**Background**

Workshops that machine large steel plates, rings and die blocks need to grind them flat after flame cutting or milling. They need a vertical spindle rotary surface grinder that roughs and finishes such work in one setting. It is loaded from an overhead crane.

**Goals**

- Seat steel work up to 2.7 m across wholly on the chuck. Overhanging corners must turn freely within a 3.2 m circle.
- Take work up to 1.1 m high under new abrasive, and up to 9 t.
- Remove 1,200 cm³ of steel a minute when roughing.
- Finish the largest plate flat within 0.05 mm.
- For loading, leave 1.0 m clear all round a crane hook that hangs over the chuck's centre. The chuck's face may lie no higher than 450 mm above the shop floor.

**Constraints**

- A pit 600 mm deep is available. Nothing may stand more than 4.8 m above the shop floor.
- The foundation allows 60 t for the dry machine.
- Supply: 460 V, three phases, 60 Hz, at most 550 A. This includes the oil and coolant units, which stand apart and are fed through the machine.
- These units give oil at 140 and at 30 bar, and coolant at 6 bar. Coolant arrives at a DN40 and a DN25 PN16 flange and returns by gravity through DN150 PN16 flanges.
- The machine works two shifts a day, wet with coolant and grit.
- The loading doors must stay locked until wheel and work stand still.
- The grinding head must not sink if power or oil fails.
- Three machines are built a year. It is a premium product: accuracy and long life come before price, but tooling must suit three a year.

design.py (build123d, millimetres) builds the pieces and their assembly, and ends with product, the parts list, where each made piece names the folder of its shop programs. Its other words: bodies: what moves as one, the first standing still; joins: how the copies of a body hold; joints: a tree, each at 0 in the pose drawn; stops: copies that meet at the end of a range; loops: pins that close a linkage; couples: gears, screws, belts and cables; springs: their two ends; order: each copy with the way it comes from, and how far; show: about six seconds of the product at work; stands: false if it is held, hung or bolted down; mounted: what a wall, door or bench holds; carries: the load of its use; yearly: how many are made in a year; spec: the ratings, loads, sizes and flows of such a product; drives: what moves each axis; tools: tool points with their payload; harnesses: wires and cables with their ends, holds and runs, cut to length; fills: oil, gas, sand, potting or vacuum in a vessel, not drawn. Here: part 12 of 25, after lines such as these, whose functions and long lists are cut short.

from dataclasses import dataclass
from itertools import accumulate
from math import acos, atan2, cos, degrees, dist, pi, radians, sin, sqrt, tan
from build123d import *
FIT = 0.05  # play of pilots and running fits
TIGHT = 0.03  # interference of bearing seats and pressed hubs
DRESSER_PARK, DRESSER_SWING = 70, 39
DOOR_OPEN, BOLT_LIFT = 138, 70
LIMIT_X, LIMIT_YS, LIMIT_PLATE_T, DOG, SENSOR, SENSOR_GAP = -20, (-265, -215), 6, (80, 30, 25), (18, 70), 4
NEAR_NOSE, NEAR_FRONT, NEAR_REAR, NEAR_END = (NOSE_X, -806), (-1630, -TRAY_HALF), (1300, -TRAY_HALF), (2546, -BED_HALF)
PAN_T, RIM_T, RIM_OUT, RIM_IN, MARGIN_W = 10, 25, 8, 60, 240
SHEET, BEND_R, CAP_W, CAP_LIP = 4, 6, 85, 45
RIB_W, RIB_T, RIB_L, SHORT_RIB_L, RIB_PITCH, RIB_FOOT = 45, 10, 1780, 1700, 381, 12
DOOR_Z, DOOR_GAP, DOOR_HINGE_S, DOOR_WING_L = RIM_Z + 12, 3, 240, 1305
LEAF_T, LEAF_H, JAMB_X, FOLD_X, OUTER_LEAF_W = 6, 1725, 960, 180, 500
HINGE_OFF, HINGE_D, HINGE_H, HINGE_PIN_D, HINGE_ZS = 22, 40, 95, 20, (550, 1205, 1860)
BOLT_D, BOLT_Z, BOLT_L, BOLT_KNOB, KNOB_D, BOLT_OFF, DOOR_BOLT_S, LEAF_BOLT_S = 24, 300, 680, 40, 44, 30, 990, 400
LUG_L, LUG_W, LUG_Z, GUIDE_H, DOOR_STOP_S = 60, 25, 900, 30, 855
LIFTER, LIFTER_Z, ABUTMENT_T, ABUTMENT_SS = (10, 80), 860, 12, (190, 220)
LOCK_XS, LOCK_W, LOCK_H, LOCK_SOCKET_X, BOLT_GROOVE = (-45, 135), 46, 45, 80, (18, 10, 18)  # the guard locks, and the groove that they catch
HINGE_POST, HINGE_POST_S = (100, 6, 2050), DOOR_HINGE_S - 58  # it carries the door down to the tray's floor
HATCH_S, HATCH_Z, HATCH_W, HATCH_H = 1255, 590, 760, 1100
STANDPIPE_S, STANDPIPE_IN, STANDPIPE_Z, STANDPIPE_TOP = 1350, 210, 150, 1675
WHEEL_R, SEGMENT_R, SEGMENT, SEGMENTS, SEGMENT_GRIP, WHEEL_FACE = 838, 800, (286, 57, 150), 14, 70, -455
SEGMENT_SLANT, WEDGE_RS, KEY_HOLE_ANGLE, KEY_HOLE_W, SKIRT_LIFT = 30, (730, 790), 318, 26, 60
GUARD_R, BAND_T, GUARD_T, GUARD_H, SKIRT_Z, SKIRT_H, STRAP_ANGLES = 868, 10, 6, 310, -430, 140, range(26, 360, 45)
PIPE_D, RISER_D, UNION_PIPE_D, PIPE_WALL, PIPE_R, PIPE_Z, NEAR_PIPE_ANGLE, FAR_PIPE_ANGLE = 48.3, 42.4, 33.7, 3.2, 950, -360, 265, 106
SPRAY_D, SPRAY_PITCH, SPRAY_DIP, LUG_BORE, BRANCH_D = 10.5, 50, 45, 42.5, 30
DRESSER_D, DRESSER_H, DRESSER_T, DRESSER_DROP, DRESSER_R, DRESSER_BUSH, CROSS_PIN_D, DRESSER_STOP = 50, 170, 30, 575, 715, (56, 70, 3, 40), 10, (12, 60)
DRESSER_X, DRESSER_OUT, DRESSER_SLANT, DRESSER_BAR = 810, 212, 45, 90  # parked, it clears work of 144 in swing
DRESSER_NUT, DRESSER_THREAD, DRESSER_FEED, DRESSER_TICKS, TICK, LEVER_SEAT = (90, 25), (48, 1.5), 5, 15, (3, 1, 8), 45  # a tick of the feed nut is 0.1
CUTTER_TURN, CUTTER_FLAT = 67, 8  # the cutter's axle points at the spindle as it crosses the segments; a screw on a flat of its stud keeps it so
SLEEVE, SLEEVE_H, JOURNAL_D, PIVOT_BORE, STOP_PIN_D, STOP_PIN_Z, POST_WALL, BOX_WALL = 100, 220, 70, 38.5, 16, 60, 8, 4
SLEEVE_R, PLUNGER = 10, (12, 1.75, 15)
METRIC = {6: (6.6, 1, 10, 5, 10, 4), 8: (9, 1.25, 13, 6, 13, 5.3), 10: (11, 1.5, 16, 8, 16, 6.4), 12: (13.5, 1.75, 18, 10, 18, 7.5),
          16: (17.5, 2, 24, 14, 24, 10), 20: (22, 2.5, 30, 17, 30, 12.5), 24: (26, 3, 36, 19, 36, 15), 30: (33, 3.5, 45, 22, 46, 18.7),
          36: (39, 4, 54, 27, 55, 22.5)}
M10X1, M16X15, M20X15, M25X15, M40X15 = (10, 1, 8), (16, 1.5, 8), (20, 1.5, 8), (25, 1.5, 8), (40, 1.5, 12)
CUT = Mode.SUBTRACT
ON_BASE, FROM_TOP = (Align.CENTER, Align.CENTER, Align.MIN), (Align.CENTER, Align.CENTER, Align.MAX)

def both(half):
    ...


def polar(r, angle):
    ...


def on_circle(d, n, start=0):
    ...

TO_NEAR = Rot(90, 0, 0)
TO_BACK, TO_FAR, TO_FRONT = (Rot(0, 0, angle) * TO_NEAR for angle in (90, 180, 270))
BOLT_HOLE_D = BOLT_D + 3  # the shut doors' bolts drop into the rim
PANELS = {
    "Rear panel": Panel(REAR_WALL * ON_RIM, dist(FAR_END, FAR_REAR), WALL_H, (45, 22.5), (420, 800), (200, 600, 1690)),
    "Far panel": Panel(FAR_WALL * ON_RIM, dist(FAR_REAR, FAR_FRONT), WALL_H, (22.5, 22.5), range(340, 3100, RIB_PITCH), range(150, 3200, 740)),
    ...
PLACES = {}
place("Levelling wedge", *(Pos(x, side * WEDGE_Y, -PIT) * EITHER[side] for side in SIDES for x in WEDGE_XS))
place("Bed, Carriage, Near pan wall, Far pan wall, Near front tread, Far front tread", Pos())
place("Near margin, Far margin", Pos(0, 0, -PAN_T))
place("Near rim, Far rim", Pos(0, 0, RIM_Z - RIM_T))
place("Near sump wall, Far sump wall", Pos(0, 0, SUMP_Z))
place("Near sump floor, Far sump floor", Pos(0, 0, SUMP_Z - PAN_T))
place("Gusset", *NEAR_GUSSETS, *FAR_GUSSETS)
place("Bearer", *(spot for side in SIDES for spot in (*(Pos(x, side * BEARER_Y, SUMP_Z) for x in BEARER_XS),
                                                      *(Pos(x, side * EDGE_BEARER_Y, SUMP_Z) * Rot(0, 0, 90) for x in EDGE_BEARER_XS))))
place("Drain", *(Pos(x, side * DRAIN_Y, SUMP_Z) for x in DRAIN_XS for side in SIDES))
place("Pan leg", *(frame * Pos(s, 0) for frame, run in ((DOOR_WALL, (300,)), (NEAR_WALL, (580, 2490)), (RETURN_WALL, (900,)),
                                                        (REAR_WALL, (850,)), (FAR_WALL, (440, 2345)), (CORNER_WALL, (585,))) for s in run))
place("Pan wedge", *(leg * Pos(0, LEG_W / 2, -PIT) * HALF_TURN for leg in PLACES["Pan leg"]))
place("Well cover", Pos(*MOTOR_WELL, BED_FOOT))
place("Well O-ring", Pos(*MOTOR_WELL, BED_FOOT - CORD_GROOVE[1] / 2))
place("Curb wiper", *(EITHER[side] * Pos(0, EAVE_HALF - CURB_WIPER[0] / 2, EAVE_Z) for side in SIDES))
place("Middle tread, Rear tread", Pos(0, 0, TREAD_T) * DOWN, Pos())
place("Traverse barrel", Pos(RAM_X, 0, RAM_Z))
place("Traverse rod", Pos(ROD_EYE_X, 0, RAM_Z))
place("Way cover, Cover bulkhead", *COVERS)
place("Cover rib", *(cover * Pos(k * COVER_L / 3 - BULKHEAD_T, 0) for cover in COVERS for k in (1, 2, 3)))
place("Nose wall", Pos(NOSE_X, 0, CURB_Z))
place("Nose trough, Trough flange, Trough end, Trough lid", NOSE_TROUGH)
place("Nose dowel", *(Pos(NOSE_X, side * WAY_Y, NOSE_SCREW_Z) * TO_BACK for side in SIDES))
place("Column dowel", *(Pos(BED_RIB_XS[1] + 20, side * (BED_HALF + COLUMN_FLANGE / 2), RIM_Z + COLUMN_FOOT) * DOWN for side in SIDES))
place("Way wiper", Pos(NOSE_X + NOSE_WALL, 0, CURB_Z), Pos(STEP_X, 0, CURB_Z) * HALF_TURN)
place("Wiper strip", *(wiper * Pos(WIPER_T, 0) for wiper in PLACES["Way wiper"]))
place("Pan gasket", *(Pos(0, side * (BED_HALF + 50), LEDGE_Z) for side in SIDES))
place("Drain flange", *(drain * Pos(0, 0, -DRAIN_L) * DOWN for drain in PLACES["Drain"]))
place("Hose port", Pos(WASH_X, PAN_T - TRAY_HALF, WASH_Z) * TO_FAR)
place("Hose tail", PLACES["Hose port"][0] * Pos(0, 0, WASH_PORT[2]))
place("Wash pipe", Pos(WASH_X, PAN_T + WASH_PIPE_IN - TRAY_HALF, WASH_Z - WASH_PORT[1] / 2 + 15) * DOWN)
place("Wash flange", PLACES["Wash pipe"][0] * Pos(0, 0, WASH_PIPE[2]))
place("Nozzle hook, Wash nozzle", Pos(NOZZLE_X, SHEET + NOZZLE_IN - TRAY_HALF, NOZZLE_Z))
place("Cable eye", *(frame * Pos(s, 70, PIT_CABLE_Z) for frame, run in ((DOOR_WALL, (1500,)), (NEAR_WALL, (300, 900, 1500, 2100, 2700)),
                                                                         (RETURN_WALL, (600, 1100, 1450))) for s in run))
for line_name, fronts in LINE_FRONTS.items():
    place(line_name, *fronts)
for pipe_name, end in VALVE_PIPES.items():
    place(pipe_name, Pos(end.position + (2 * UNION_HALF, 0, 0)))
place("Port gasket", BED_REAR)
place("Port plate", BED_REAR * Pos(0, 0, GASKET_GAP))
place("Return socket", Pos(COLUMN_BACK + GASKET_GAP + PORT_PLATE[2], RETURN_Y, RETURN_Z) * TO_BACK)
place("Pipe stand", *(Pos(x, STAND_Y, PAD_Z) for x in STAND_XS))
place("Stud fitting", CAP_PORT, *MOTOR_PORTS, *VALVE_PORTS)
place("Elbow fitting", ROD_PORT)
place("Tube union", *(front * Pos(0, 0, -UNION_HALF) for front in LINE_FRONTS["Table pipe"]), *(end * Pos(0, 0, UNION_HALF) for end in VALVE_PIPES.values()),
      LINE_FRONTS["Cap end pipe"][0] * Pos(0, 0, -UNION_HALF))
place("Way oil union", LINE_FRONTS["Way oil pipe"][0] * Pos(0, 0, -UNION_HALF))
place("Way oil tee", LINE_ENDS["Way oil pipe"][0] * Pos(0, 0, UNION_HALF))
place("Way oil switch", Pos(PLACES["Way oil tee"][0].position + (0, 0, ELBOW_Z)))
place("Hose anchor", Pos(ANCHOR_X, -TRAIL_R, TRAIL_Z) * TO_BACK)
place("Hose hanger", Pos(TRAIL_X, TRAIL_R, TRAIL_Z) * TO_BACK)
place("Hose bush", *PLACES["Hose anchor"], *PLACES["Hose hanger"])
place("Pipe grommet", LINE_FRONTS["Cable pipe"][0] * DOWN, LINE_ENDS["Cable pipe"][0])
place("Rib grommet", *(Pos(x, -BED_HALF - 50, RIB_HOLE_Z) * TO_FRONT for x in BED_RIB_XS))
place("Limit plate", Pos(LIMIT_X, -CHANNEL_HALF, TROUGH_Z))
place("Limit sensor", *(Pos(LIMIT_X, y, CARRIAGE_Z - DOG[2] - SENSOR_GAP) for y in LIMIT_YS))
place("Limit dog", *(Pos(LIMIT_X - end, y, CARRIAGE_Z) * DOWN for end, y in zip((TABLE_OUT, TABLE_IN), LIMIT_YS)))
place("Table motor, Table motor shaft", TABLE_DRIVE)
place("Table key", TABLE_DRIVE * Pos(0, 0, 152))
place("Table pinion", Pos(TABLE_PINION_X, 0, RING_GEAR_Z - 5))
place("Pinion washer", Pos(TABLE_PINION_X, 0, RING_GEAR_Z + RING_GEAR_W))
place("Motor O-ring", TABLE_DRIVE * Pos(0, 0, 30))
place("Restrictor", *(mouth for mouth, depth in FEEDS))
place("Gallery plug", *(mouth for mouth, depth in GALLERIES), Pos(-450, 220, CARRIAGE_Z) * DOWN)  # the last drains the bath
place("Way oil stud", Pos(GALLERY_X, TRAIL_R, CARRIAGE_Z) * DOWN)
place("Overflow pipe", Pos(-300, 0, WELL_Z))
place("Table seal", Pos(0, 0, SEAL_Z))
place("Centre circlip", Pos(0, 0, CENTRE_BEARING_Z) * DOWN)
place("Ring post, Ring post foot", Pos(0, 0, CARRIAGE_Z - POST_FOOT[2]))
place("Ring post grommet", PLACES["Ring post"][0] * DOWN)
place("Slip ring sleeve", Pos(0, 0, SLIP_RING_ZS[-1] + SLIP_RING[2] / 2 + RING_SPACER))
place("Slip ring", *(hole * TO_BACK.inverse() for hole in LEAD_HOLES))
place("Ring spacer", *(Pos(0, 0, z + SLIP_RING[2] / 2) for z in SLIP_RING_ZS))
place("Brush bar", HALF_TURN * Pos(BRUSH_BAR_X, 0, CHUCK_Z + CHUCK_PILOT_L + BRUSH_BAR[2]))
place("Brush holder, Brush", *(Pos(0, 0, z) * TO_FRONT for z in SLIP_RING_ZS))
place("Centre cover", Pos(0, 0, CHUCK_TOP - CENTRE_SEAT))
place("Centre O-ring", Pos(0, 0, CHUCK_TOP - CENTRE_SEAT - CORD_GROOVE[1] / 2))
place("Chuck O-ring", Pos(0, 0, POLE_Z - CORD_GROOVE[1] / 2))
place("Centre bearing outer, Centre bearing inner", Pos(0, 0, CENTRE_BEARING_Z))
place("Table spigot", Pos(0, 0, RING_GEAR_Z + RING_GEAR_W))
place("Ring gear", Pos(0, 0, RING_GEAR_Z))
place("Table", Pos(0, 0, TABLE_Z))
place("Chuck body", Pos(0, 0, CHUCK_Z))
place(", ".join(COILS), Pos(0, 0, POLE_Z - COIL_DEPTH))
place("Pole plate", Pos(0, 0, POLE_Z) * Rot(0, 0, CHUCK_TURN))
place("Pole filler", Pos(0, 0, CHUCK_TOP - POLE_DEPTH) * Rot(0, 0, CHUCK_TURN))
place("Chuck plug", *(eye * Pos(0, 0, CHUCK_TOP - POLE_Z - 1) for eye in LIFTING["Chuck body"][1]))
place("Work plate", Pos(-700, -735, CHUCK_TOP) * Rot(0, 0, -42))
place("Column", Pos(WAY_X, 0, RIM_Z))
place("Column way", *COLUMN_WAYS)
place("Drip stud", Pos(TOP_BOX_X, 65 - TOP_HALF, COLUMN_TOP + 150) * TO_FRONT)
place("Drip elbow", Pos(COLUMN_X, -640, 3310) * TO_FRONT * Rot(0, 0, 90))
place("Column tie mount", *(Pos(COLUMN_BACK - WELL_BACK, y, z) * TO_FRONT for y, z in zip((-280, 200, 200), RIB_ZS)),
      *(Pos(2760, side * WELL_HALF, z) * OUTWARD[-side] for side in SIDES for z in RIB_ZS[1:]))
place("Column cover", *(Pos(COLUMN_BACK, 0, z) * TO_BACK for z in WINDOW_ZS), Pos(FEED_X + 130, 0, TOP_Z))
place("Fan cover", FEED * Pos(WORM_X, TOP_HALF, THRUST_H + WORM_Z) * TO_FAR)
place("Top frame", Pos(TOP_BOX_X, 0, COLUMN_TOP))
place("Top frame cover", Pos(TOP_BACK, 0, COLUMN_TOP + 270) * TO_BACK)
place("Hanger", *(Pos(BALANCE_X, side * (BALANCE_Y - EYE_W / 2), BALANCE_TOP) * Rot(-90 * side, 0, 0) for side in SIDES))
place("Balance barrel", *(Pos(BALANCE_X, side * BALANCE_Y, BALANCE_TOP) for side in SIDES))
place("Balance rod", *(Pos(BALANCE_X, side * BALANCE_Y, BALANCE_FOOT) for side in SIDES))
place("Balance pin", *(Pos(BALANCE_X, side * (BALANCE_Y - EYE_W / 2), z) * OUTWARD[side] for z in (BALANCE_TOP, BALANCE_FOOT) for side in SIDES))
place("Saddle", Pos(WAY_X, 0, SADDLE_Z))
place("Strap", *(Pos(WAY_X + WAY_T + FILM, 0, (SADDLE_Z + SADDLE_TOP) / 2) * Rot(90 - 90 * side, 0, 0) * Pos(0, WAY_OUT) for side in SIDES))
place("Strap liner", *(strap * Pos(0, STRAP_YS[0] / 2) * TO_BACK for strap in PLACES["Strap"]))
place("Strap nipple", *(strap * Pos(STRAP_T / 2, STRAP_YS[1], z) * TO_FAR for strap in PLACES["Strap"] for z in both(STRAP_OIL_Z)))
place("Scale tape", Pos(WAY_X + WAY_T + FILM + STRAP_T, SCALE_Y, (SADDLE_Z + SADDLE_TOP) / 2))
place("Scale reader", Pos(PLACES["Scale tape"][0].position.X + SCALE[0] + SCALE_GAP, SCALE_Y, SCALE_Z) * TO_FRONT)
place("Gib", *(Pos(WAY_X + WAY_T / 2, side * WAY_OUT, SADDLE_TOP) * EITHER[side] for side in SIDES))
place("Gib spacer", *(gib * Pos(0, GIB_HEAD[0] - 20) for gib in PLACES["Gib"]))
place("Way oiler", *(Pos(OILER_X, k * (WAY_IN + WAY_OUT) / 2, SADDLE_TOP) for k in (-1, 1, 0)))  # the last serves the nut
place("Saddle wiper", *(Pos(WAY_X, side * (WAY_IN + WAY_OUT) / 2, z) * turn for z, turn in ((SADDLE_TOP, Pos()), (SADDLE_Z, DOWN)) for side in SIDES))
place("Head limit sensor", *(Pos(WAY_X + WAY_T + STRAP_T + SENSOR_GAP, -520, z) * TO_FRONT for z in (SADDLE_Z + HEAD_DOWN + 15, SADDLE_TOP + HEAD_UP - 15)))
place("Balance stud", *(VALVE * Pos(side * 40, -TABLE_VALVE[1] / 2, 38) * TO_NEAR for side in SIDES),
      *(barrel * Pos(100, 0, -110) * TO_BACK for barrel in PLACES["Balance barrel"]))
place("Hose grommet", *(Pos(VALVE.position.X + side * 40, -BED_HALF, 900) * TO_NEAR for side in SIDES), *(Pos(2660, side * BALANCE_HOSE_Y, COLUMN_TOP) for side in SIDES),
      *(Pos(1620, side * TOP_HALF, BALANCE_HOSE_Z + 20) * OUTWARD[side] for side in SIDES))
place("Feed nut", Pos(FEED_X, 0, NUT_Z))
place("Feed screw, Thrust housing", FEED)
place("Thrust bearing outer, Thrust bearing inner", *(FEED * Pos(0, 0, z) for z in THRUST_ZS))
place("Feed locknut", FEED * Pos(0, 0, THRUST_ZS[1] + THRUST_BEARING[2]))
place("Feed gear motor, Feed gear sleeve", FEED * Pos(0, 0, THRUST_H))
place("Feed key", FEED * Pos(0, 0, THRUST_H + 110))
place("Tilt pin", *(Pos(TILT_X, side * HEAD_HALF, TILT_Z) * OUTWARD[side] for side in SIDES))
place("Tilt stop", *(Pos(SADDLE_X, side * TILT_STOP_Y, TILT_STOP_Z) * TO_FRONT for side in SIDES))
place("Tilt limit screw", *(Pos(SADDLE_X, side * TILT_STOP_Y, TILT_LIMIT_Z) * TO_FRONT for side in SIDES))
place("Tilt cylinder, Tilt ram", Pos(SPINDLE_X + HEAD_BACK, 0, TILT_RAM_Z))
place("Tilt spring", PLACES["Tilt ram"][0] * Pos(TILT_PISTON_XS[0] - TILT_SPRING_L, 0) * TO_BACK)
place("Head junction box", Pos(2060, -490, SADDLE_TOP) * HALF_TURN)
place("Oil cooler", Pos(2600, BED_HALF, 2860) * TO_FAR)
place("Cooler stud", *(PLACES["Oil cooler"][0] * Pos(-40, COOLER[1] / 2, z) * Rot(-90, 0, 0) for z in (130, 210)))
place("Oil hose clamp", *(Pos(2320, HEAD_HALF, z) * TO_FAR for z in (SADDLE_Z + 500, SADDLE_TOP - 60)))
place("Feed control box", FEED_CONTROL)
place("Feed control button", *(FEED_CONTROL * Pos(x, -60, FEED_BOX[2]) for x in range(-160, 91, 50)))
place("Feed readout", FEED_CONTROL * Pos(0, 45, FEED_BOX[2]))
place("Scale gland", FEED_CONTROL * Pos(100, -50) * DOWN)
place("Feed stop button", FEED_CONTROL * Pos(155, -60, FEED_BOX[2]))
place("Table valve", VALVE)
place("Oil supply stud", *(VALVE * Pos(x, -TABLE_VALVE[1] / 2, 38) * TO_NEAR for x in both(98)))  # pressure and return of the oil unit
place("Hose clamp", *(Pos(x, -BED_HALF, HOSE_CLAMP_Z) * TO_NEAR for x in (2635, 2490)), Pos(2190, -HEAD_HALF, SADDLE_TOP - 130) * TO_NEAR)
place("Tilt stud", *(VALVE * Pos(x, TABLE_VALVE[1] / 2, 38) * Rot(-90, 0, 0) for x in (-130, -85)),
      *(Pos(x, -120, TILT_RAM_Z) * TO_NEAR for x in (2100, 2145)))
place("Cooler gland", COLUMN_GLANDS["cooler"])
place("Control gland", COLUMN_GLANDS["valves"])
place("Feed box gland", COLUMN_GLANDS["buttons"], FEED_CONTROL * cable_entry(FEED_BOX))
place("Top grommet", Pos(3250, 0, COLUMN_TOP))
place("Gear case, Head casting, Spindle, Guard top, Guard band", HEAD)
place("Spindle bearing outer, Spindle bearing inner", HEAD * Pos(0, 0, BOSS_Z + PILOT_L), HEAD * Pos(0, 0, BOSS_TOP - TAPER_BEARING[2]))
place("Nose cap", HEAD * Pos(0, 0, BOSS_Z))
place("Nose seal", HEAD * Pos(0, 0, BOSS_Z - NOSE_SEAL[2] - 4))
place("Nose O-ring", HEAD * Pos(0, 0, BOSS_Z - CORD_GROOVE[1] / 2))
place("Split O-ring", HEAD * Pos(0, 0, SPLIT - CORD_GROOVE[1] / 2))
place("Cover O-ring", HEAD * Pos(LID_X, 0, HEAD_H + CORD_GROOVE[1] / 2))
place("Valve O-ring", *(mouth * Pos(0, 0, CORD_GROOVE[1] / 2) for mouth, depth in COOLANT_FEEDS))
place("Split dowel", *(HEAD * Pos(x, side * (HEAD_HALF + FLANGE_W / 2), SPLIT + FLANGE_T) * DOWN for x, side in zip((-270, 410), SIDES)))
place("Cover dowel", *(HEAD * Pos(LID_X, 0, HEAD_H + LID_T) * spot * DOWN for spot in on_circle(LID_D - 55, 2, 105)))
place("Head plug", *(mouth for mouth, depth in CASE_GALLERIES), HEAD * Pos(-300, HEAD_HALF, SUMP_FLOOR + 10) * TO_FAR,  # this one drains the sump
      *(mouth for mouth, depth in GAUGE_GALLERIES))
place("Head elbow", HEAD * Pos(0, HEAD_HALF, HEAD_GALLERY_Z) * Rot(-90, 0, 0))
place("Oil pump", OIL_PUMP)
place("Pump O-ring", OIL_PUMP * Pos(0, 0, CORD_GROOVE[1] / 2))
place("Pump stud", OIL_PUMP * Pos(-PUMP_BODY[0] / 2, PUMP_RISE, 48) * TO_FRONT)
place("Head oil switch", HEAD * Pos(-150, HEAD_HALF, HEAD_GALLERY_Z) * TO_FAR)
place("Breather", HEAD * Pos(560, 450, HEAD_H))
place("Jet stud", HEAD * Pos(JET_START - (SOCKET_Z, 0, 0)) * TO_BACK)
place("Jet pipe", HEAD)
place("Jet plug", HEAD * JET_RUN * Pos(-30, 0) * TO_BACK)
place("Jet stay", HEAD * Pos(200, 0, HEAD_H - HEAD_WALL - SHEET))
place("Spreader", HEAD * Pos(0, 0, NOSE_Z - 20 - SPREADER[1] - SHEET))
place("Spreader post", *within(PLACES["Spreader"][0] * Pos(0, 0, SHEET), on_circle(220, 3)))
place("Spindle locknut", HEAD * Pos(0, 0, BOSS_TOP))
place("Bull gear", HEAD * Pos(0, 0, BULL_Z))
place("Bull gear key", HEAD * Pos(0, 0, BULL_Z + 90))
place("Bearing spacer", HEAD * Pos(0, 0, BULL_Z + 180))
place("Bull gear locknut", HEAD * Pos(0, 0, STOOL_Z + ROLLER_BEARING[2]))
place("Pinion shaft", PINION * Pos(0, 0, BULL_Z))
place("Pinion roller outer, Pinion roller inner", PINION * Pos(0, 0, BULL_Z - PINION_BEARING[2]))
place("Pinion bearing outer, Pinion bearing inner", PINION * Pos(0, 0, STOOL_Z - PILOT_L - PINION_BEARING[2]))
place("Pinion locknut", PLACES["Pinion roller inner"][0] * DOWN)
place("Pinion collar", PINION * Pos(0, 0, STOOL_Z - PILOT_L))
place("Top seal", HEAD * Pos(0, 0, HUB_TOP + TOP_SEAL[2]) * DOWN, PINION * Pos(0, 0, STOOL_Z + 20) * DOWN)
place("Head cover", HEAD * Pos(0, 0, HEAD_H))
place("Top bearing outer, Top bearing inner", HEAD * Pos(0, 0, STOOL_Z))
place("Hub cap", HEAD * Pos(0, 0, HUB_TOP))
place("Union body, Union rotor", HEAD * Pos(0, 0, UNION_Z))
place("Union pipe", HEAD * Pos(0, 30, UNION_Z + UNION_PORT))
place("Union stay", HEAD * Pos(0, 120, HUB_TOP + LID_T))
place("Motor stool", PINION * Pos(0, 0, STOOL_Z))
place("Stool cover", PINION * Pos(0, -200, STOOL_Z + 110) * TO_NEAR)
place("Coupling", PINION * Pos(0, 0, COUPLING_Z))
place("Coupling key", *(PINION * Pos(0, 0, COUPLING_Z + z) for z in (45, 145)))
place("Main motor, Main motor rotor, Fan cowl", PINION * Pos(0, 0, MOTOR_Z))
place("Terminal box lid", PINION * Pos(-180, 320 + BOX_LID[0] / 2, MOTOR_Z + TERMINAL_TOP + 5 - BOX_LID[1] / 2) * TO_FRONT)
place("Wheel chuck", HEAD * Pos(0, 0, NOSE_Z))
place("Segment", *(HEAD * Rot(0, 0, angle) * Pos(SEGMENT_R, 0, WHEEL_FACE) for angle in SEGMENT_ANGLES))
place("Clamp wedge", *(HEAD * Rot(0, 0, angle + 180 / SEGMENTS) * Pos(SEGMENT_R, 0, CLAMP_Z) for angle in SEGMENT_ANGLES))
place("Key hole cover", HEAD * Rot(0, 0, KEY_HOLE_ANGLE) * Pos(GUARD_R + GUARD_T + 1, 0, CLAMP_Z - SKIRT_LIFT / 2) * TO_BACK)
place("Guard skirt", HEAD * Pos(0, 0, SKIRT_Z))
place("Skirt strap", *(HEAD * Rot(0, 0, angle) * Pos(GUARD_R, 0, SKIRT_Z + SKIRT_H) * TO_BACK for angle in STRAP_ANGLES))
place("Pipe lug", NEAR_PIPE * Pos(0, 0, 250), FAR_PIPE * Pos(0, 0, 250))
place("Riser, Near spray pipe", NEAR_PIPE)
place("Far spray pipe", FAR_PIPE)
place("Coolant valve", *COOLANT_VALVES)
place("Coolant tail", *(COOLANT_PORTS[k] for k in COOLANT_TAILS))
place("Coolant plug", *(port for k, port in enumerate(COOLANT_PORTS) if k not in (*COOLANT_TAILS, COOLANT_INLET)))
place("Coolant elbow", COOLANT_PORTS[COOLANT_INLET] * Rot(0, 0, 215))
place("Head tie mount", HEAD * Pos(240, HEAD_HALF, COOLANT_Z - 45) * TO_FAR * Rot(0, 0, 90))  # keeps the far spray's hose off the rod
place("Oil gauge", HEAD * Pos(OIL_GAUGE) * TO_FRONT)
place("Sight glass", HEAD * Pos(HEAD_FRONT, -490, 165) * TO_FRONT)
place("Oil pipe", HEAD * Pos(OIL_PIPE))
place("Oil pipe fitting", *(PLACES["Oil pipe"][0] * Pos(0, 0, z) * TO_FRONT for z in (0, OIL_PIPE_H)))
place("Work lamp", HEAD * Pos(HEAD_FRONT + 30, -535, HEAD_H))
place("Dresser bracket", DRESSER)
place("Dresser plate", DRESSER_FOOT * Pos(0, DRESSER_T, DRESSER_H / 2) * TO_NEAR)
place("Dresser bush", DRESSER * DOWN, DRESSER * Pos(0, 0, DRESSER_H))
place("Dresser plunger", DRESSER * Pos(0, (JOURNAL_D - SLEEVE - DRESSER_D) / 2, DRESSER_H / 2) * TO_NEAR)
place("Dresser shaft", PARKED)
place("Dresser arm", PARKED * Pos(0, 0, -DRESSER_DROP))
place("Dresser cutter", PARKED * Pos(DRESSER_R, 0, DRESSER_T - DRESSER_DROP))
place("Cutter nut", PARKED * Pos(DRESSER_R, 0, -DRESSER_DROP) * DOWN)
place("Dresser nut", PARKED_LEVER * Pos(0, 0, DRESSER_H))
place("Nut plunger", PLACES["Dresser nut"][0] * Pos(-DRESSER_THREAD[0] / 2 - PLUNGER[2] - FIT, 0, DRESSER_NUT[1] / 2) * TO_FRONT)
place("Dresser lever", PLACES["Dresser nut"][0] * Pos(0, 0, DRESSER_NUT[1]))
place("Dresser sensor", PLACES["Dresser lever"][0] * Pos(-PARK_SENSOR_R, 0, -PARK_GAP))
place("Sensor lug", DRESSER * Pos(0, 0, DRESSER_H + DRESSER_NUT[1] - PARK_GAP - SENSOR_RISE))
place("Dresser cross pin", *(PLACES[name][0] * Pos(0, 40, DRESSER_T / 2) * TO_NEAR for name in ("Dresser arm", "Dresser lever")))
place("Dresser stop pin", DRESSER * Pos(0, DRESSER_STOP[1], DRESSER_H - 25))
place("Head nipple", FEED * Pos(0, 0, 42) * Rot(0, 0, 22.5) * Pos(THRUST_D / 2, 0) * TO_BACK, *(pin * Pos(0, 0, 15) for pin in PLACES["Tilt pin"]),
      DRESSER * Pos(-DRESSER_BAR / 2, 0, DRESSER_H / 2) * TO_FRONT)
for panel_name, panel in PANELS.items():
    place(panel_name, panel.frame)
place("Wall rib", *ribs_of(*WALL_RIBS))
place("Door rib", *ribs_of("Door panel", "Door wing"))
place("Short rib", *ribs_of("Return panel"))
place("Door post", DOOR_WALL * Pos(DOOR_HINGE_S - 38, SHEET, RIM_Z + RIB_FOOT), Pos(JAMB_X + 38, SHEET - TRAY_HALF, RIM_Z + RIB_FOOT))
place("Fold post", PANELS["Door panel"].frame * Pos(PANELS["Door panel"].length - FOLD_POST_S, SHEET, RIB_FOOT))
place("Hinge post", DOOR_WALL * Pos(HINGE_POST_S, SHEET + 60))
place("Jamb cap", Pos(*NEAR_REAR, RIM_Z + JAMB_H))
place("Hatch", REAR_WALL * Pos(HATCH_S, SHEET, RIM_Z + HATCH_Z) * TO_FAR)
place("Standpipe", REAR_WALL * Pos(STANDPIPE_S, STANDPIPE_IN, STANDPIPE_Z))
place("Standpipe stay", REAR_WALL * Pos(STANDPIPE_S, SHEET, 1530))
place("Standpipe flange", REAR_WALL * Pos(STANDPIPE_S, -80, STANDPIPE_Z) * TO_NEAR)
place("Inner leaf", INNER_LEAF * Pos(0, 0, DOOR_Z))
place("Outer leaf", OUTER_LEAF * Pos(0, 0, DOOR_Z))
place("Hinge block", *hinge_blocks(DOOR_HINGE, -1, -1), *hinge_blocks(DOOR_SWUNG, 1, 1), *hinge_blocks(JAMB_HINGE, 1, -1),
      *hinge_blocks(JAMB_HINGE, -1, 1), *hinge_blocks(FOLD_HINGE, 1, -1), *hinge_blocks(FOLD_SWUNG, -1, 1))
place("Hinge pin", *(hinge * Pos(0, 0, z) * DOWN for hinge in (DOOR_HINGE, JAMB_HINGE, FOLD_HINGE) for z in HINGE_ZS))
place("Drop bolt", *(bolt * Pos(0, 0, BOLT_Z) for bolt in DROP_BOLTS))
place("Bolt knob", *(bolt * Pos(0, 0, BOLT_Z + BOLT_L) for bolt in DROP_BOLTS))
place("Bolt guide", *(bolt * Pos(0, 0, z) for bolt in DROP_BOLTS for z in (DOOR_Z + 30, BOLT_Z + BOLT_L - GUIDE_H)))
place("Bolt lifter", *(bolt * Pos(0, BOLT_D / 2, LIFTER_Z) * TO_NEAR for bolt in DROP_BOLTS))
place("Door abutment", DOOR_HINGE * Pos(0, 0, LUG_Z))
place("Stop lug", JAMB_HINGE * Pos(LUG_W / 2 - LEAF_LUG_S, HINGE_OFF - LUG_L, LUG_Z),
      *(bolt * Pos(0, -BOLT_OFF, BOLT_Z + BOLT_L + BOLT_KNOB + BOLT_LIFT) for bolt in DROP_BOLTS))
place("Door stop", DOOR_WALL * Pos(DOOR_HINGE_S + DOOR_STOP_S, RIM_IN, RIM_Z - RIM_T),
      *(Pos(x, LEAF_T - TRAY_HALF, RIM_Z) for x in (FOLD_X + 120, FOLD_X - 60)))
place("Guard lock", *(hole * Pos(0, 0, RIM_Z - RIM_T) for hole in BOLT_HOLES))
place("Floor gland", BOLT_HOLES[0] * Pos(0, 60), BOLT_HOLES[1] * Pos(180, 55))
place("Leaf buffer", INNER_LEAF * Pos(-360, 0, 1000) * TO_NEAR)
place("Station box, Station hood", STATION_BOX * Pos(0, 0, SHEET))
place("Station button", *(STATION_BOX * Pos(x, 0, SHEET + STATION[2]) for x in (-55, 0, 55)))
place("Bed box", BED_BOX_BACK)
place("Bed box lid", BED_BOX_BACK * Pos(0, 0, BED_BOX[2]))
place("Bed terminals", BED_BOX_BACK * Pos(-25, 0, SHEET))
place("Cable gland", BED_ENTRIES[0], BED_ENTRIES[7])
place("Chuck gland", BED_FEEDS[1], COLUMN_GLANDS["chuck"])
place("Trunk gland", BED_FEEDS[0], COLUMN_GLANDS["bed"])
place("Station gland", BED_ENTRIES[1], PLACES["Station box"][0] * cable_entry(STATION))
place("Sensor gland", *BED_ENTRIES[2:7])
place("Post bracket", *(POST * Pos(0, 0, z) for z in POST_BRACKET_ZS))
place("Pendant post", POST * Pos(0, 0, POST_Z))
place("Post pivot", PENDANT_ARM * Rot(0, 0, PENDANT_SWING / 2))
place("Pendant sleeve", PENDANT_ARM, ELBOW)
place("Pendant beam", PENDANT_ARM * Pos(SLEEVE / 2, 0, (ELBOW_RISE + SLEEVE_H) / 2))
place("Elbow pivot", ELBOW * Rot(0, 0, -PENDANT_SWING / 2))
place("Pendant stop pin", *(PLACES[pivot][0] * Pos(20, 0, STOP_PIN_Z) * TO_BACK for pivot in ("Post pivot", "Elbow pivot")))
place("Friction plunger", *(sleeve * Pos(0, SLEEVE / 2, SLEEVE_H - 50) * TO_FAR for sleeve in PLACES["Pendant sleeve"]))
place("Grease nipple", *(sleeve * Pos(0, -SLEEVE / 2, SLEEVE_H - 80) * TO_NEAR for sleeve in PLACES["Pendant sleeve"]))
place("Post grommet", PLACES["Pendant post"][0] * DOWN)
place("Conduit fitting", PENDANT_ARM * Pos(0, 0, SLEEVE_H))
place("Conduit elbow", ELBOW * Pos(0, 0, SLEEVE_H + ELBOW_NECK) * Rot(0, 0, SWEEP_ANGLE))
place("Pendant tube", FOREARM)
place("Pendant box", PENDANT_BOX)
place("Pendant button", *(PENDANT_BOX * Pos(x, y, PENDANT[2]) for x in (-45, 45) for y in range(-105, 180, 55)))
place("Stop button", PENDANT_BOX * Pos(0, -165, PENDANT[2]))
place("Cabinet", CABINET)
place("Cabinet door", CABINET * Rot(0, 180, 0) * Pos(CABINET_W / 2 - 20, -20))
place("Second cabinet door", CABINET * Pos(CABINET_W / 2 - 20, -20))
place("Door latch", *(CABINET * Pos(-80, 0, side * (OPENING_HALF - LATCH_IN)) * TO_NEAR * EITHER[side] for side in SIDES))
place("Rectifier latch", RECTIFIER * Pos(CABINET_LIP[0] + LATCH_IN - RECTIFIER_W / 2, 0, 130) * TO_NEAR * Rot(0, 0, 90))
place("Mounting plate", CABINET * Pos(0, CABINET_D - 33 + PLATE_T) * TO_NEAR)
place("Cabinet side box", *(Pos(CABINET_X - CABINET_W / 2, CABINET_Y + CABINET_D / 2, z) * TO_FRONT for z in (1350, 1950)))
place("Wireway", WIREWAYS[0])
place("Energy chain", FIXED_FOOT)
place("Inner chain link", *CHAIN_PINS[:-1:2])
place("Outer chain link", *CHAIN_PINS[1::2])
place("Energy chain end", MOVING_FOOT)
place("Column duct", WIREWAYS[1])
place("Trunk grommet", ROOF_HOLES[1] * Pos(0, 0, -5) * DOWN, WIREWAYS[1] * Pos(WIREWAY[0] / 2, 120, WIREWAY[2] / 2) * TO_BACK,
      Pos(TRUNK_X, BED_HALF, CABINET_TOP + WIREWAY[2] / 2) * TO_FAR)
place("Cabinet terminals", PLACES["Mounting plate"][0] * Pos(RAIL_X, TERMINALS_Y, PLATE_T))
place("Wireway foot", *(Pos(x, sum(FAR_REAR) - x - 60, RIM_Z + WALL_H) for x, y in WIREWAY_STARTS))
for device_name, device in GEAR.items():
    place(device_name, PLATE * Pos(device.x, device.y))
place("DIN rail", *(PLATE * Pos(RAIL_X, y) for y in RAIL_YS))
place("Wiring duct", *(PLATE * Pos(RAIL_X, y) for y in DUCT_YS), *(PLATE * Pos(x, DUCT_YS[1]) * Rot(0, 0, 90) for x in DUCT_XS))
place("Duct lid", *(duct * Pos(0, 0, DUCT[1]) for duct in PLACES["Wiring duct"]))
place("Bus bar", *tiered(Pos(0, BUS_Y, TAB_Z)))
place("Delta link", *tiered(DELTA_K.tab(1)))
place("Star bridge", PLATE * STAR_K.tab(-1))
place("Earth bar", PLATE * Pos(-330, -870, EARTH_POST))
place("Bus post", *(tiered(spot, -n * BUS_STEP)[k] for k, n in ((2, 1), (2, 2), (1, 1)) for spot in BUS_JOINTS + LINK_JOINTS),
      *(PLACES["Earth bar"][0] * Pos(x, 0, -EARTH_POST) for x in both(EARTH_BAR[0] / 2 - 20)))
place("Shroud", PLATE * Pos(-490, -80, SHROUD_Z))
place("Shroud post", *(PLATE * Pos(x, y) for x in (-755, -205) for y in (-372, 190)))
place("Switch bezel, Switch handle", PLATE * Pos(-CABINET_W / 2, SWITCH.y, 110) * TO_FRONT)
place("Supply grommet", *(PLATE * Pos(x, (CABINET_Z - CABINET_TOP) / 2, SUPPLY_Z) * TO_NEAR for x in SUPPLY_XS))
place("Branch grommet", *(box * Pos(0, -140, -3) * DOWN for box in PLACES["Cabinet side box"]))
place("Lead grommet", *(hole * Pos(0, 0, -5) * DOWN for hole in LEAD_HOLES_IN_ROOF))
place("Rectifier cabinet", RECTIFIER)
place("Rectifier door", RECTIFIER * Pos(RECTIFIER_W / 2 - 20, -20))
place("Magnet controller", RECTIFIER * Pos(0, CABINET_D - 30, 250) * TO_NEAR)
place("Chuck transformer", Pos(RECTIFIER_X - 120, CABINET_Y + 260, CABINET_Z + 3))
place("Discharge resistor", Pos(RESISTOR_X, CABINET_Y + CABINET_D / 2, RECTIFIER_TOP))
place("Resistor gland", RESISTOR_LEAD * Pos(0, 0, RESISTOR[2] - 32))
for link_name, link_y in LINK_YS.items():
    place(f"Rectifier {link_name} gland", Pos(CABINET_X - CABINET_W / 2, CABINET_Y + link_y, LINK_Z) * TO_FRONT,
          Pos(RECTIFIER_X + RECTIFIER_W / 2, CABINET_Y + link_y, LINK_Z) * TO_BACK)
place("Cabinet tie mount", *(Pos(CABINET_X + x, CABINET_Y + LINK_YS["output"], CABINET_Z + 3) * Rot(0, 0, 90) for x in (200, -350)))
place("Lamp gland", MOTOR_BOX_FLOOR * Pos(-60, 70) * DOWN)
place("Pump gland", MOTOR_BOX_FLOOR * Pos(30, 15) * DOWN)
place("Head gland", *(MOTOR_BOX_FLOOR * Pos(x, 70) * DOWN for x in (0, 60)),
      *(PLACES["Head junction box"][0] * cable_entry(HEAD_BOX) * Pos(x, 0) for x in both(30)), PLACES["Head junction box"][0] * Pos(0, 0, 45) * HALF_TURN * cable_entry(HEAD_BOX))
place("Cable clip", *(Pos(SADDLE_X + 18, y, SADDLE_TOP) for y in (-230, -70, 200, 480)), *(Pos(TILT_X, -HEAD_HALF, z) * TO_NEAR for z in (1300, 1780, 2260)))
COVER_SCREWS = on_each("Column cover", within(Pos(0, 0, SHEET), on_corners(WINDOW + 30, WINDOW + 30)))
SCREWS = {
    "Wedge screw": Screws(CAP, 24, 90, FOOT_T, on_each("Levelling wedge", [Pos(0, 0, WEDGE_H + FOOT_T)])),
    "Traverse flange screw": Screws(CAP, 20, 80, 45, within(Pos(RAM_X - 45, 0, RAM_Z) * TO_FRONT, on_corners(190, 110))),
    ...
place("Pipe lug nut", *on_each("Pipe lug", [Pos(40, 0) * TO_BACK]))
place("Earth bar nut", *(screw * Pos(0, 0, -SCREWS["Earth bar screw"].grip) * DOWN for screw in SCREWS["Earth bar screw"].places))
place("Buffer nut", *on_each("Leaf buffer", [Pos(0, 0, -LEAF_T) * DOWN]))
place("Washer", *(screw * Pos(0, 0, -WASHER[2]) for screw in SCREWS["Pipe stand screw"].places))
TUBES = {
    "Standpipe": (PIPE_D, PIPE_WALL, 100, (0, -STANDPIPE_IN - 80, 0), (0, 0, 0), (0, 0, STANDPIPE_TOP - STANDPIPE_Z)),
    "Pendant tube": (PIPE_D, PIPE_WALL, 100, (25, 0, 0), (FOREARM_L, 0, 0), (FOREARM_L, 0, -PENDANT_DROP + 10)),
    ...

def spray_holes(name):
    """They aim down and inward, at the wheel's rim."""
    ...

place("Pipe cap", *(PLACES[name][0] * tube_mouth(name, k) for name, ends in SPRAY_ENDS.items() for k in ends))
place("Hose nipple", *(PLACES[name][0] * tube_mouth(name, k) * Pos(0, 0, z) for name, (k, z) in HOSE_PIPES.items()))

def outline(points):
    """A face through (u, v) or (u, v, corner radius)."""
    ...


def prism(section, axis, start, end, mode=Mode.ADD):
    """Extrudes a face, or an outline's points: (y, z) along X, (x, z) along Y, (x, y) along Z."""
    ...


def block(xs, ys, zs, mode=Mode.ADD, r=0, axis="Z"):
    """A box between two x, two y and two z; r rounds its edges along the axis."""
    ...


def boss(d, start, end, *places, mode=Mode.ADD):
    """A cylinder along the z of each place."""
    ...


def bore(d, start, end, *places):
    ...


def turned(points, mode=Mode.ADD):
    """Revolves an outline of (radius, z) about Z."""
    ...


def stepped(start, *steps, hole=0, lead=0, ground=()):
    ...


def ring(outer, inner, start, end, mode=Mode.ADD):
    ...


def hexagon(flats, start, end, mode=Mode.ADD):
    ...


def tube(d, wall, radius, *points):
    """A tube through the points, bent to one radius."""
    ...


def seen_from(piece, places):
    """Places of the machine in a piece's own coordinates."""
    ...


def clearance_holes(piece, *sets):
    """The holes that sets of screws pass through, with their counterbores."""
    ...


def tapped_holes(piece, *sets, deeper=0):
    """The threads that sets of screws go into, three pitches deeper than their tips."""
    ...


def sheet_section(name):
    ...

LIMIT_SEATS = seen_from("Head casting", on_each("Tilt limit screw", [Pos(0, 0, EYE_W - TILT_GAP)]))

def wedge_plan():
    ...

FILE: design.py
def make_clamp_wedge():
    """Its screw draws it outward between two plain segments, and it presses both against the rim"""
    with BuildPart() as wedge:
        prism(wedge_plan(), "Z", *both(30))
        bore(20, WEDGE_RS[0] - SEGMENT_R, 0, TO_BACK)
    return wedge.part


def make_guard_top():
    with BuildPart() as top:
        ring(2 * (GUARD_R - BAND_T), 620, -10, 0)
        clearance_holes("Guard top", "Guard screw")
    return top.part


def make_guard_band():
    with BuildPart() as band:
        ring(2 * GUARD_R, 2 * (GUARD_R - BAND_T), -GUARD_H, -2)
        tapped_holes("Guard band", "Skirt screw")
    return band.part


def make_guard_skirt():
    """A key reaches the segments' screws through its slot, at any height of the skirt"""
    with BuildPart() as skirt:
        ring(2 * (GUARD_R + GUARD_T) + 2, 2 * GUARD_R + 2, 0, SKIRT_H)
        with BuildSketch(Plane(seen_from("Guard skirt", PLACES["Key hole cover"])[0])):
            SlotCenterToCenter(SKIRT_LIFT, KEY_HOLE_W, rotation=90)
        extrude(amount=-2 * GUARD_T, mode=CUT)
        tapped_holes("Guard skirt", "Key hole screw")
    return skirt.part


def make_key_hole_cover():
    """It swings aside on its screw"""
    with BuildPart() as cover:
        block(both(25), (-52, 78), (0, GUARD_T), r=8)
        clearance_holes("Key hole cover", "Key hole screw")
    return cover.part


def make_skirt_strap():
    """Slotted, so that the skirt goes up as the segments wear."""
    with BuildPart() as strap:
        prism([(-20, 0), (20, 0), (20, 245, 10), (-20, 245, 10)], "Z", 0, GUARD_T)
        with BuildSketch():
            with Locations((0, 190)):
                SlotCenterToCenter(SKIRT_LIFT, 11, rotation=90)
        extrude(amount=GUARD_T, mode=CUT)
    return strap.part


def make_pipe_lug():
    with BuildPart() as lug:
        prism([(GUARD_R - PIPE_R, -35), (40, -35, 20), (40, 35, 20), (GUARD_R - PIPE_R, 35)], "Z", *both(20))
        bore(LUG_BORE, *both(20))
        bore(10, 0, 40, TO_BACK)
    return lug.part


def make_riser():
    """Its foot is coped to sit on the spray pipe."""
    with BuildPart() as riser:
        tube(*TUBES["Riser"])
        bore(PIPE_D, *both(PIPE_D), TO_NEAR)
    return riser.part


def make_near_spray_pipe():
    with BuildPart() as pipe:
        tube(*TUBES["Near spray pipe"])
        bore(BRANCH_D, 0, PIPE_D)
        bore(SPRAY_D, 0, PIPE_D, *spray_holes("Near spray pipe"))
    return pipe.part


def make_far_spray_pipe():
    with BuildPart() as pipe:
        tube(*TUBES["Far spray pipe"])
        bore(SPRAY_D, 0, PIPE_D, *spray_holes("Far spray pipe"))
    return pipe.part


def make_pipe_cap():
    with BuildPart() as cap:
        boss(45, 0, SHEET)
    return cap.part


def make_oil_pipe_fitting():
    with BuildPart() as fitting:
        stepped(-14, (22, 0), (24, 34), hole=12)
        for flats, start, end in ((27, 0, 10), (30, 15, 34)):
            hexagon(flats, start, end)
        bore(12, 0, 18)
        bore(16, 18, 34)
    return fitting.part


def make_oil_gauge():
    with BuildPart() as gauge:
        stepped(-14, (14, 0), (24, 12), (104, 42), (112, 52))
        bore(98, 49, 52)
    return gauge.part


def make_sight_glass():
    with BuildPart() as glass:
        stepped(-16, (48, 0), (80, 14))
        bore(52, 10, 14)
    return glass.part


def make_work_lamp():
    with BuildPart() as lamp:
        stepped(-18, (12, 0), (44, 12))
        tube(18, 5, 30, (0, 0, 6), (0, 0, 50), (-105, 0, 50), (-105, 0, -60))
        boss(48, -115, -50, Pos(-105, 0))
        with Locations((-105, 0, -170)):
            Cone(62, 24, 55, align=ON_BASE)
    return lamp.part


def make_dresser_plate():
    with BuildPart() as plate:
        block(both(70), both(135), (0, DRESSER_T))
        clearance_holes("Dresser plate", "Dresser screw")
    return plate.part


def make_dresser_bracket():
    seat, flange, t, length = DRESSER_BUSH
    with BuildPart() as bracket:
        prism([(x, -DRESSER_BAR / 2) for x in both(DRESSER_BAR / 2)] + [(x, DRESSER_OUT - x * tan(radians(DRESSER_SLANT))) for x in both(-DRESSER_BAR / 2)],
              "Z", t, DRESSER_H - t)
        bore(seat, 0, DRESSER_H)
        bore(DRESSER_STOP[0] - TIGHT, -3, 30, *seen_from("Dresser bracket", PLACES["Dresser stop pin"]))
        bore(PLUNGER[0], -20, 10, *seen_from("Dresser bracket", PLACES["Dresser plunger"]))
        bore(M10X1[0], -25, 0, *seen_from("Dresser bracket", PLACES["Head nipple"][3:]))
    return bracket.part


def make_dresser_bush():
    seat, flange, t, length = DRESSER_BUSH
    with BuildPart() as bush:  # ISO 4379
        stepped(-length, (seat + TIGHT, -t), (flange, 0), hole=DRESSER_D, lead=0.5)
    return bush.part


def cross_pin_holes(piece, tight=0):
    bore(CROSS_PIN_D - tight, -10, 90, *seen_from(piece, PLACES["Dresser cross pin"]))


DRESSER_TOP, DRESSER_NECK = DRESSER_H + DRESSER_NUT[1], (DRESSER_H - DRESSER_FEED - 5, DRESSER_H - DRESSER_FEED - 1)
DRESSER_SHAFT = [(DRESSER_D - FIT, DRESSER_T - DRESSER_DROP), (60, -DRESSER_FEED), (DRESSER_D - FIT, DRESSER_NECK[0]), (DRESSER_THREAD[0], DRESSER_TOP),
                 (LEVER_SEAT - FIT, DRESSER_TOP + DRESSER_T)]


def make_dresser_shaft():
    """It hangs from its feed nut, which draws the cutter up to the wheel until the shoulder meets the lower bush"""
    with BuildPart() as shaft:
        stepped(-DRESSER_DROP, *DRESSER_SHAFT, lead=1)
        ring(DRESSER_D, LEVER_SEAT, *DRESSER_NECK, CUT)
        cross_pin_holes("Dresser shaft", TIGHT)
    return shaft.part


def make_dresser_nut():
    """Its ticks are read against the stop pin; a plunger that bears on the thread keeps it set"""
    d, height = DRESSER_NUT
    with BuildPart() as nut:
        stepped(0, (d, height), hole=DRESSER_THREAD[0], lead=1)
        bore(TICK[0], height - TICK[2], height, *on_circle(d + TICK[0] - 2 * TICK[1], DRESSER_TICKS))
        bore(PLUNGER[0], 0, d, Pos(0, 0, height / 2) * TO_FRONT)
    return nut.part


def make_sensor_lug():
    """Table and traverse run only while its sensor finds the lever parked"""
    sensor, = seen_from("Sensor lug", PLACES["Dresser sensor"])
    x, y = (round(v) for v in list(sensor.position)[:2])
    with BuildPart() as lug:
        prism([(15, -DRESSER_BAR / 2), (-DRESSER_BAR / 2, -DRESSER_BAR / 2), (x - 25, y - 20, 12), (x + 20, y - 20, 12)], "Z", 0, LIMIT_PLATE_T)
        bore(SENSOR[0], -SENSOR[1], 0, sensor)
    return lug.part


def make_dresser_arm():
    """It is swung under the wheel with the table drawn back"""
    with BuildPart() as arm:
        prism([(-45, -42, 30), (DRESSER_R + 30, -25, 20), (DRESSER_R + 30, 25, 20), (-45, 42, 30)], "Z", 0, DRESSER_T)
        bore(DRESSER_D, 0, DRESSER_T)
        bore(20, 0, DRESSER_T, Pos(DRESSER_R, 0))
        tapped_holes("Dresser arm", "Cutter screw")
        cross_pin_holes("Dresser arm")
    return arm.part


def make_dresser_cutter():
    """A pack of star wheels that roll with the segments, in a fork on a stud; it is set to the worn segments by whole turns while the wheel stands"""
    axle = Rot(0, 0, CUTTER_TURN) * Pos(0, 0, 16.9) * TO_BACK
    star = [polar(13 - 2.5 * (k % 2), 15 * k) for k in range(24)]
    with BuildPart() as cutter:
        stepped(-125, (20, 0), (48, 3))
        block((CUTTER_FLAT, 20), both(20), (-125, 0), CUT)
        with Locations(*(axle * Pos(0, -4, z) for z in both(18))):
            Box(20, 20, 6)
        boss(8, *both(21), axle)
        for z in range(-12, 13, 6):
            extrude(axle * Pos(0, 0, z) * outline(star), 1.5, both=True)
    return cutter.part


def make_dresser_lever():
    pin, r = DRESSER_STOP
    with BuildPart() as lever:
        prism([(75, -40, 15), (75, 40, 15), (-45, 40, 30), (-90, 14, 30), (-330, 14, 12), (-330, -14, 12), (-90, -14, 30), (-45, -40, 30)], "Z", 0, DRESSER_T)
        bore(LEVER_SEAT, 0, DRESSER_T)
        with BuildSketch():
            SlotArc(Edge.make_three_point_arc(*(polar(r, k * (DRESSER_SWING / 2 - 0.1)) for k in (-1, 0, 1))), pin + 0.2)
        extrude(amount=DRESSER_T, dir=(0, 0, 1), mode=CUT)
        cross_pin_holes("Dresser lever")
    return lever.part


# ---------------------------------------------------------------- Splash walls and doors

def splash_panel(name):
    """Folded inward at the foot, and at the top into a cap with a lip; the flanges are mitred at the tray's corners."""
    panel, bend = PANELS[name], SHEET + BEND_R
    prism(sheet_section(name), "X", 0, panel.length)
    for end, way, mitre in zip((0, panel.length), (1, -1), panel.mitres):
        if mitre:
            edge, relief, lip = (end + way * (y * tan(radians(mitre)) + gap) for y, gap in ((SHEET, 0.02), (bend, 1), (CAP_W, 1)))
            block((end, edge), (0, CAP_W), (0, panel.height), CUT)
            prism([(end, bend), (relief, bend), (lip, CAP_W - bend), (lip, CAP_W), (end, CAP_W)], "Z", 0, panel.height, CUT)
            for z in (0, panel.height - bend):
                block((end, relief), (0, bend), (z, z + bend), CUT)
    if panel.screws:
        clearance_holes(name, "Wall screw")


def plain_panel(name):
    with BuildPart() as panel:
        splash_panel(name)
    return panel.part


def make_rear_panel():
    with BuildPart() as panel:
        splash_panel("Rear panel")
        block((HATCH_S - HATCH_W / 2 + 45, HATCH_S + HATCH_W / 2 - 45), (0, SHEET), (HATCH_Z - HATCH_H / 2 + 45, HATCH_Z + HATCH_H / 2 - 45), CUT, r=30, axis="Y")
        block((1010, 1055), (0, SHEET), (1320, 1720), CUT, r=10, axis="Y")  # sight slot
        clearance_holes("Rear panel", "Hatch screw", "Wireway foot screw")
    return panel.part


def make_far_panel():
    return plain_panel("Far panel")


def make_corner_panel():
    return plain_panel("Corner panel")


def make_nose_panel():
    return plain_panel("Nose panel")


def make_hinge_panel():
    return plain_panel("Hinge panel")


def make_jamb_panel():
    return plain_panel("Jamb panel")


def make_return_panel():
    with BuildPart() as panel:
        splash_panel("Return panel")
        clearance_holes("Return panel", "Upper post screw")
    return panel.part


def make_apron_panel():
    return plain_panel("Apron panel")


def lifter_slot(piece, k):
    """A pin reaches out through it, so that the drop bolt can be lifted from both sides"""
    lifter = seen_from(piece, PLACES["Bolt lifter"])[k]
    with BuildSketch(Plane(lifter * Pos(0, BOLT_LIFT / 2))) as slot:
        SlotCenterToCenter(BOLT_LIFT + 4, LIFTER[0] + 3, rotation=90)
    extrude(slot.sketch, LIFTER[1], mode=CUT)


def make_door_panel():
    with BuildPart() as panel:
        splash_panel("Door panel")
        bore(BOLT_HOLE_D, 0, SHEET, Pos(DOOR_BOLT_S - DOOR_GAP, SHEET + BOLT_OFF))
        lifter_slot("Door panel", 0)
    return panel.part


def make_door_wing():
    return plain_panel("Door wing")


def flat_bar(width, depth, height):
    """A sawn bar that stands against y = 0."""
    with BuildPart() as bar:
        block(both(width / 2), (0, depth), (0, height))
    return bar.part


def make_rib():
    return flat_bar(RIB_T, RIB_W, RIB_L)


def make_short_rib():
    return flat_bar(RIB_T, RIB_W, SHORT_RIB_L)


def make_stop_lug():
    return flat_bar(LUG_W, LUG_L, LUG_W)


def make_door_abutment():
    """The open door meets it well out from the hinges"""
    face = [(*list((Rot(0, 0, -DOOR_OPEN) * Pos(s, HINGE_OFF)).position)[:2], 6) for s in ABUTMENT_SS]
    with BuildPart() as abutment:
        prism([(15 - DOOR_HINGE_S, HINGE_OFF), *face[::-1], (-25, HINGE_OFF)], "Z", 0, ABUTMENT_T)
    return abutment.part


def make_door_stop():
    return flat_bar(40, 12, 180)


def make_standpipe_stay():
    return flat_bar(RIB_T, STANDPIPE_IN - SHEET - PIPE_D / 2, RIB_W)


def make_door_post():
    with BuildPart() as post:
        block(both(30), (0, 60), (0, SHORT_RIB_L), r=2 * BOX_WALL)
        block(both(30 - BOX_WALL), (BOX_WALL, 60 - BOX_WALL), (0, SHORT_RIB_L), CUT, r=BOX_WALL)
    return post.part


def box_post(height):
    width, wall = HINGE_POST[:2]
    with BuildPart() as post:
        block(both(width / 2), (0, width), (0, height), r=2 * wall)
        block(both(width / 2 - wall), (wall, width - wall), (0, height), CUT, r=wall)
    return post.part


def make_hinge_post():
    """Stands on the tray's floor between two gussets, and is welded to the door post all along"""
    return box_post(HINGE_POST[2])


def make_fold_post():
    """Welded to the door's sheet along both its edges"""
    return box_post(RIB_L)


def make_jamb_cap():
    start = JAMB_X + DOOR_GAP - NEAR_REAR[0]
    with BuildPart() as cap:
        prism([(start, 12), (-5, 12), (250, 267), (start, 240, 10)], "Z", 0, LEAF_T)
    return cap.part


def make_hatch():
    with BuildPart() as hatch:
        block(both(HATCH_W / 2), both(HATCH_H / 2), (0, PAN_T), r=10)
        tapped_holes("Hatch", "Hatch screw")
    return hatch.part


def make_inner_leaf():
    with BuildPart() as leaf:
        block((FOLD_X - JAMB_X + DOOR_GAP, -DOOR_GAP), (0, LEAF_T), (0, LEAF_H), r=5, axis="Y")
        bore(METRIC[10][0], -LEAF_T, 0, *seen_from("Inner leaf", PLACES["Leaf buffer"]))
    return leaf.part


def make_outer_leaf():
    with BuildPart() as leaf:
        block((-OUTER_LEAF_W, -DOOR_GAP), (0, LEAF_T), (0, LEAF_H), r=5, axis="Y")
        lifter_slot("Outer leaf", 1)
    return leaf.part


def make_leaf_buffer():
    with BuildPart() as buffer:
        stepped(-18, (10, 0), (40, 2 * HINGE_OFF))
    return buffer.part


def make_hinge_block():
    with BuildPart() as hinge:
        with BuildSketch() as section:
            Circle(HINGE_D / 2)
            Polygon((0, HINGE_OFF - 10), (70, HINGE_OFF - 10), (70, HINGE_OFF), (8, HINGE_OFF), (0, HINGE_D / 2), align=None)
            fillet([section.vertices().sort_by_distance(corner)[0] for corner in ((16, HINGE_OFF - 10, 0), (0, HINGE_D / 2, 0))], 12)
            Circle(HINGE_PIN_D / 2, mode=CUT)
        extrude(amount=HINGE_H / 2, both=True)
    return hinge.part


def make_hinge_pin():
    """It hangs by its head, tight in the upper block and free in the lower."""
    with BuildPart() as pin:
        stepped(-HINGE_H - 6, (26, -HINGE_H), (HINGE_PIN_D + 0.04, -2), (HINGE_PIN_D - 0.2, HINGE_H), lead=1.5)
    return pin.part


def make_drop_bolt():
    with BuildPart() as bolt:
        turned([(0, 0), (BOLT_D / 2 - 3, 0), (BOLT_D / 2, 6), (BOLT_D / 2, BOLT_L + BOLT_KNOB - 5), (0, BOLT_L + BOLT_KNOB - 5)])
        ring(BOLT_D, *BOLT_GROOVE, CUT)
        bore(LIFTER[0] - TIGHT, -1, LIFTER[1], seen_from("Drop bolt", PLACES["Bolt lifter"])[0])
    return bolt.part


def make_guard_lock():
    """Hangs under the rim. Its sprung catch holds the dropped bolt by its groove until the solenoid, or the knob inside the guard, draws it back"""
    with BuildPart() as lock:
        block(LOCK_XS, both(LOCK_W / 2), (-LOCK_H, 0), r=5)
        boss(12, -LOCK_H - 12, -LOCK_H, Pos(LOCK_SOCKET_X, 0))
        for d, start, end in ((14, 0, 15), (36, 15, 27)):
            boss(d, start, end, Pos(LOCK_SOCKET_X, LOCK_W / 2, -LOCK_H / 2) * TO_FAR)
        bore(BOLT_HOLE_D, -LOCK_H, 0)
        clearance_holes("Guard lock", "Guard lock screw")
    return lock.part
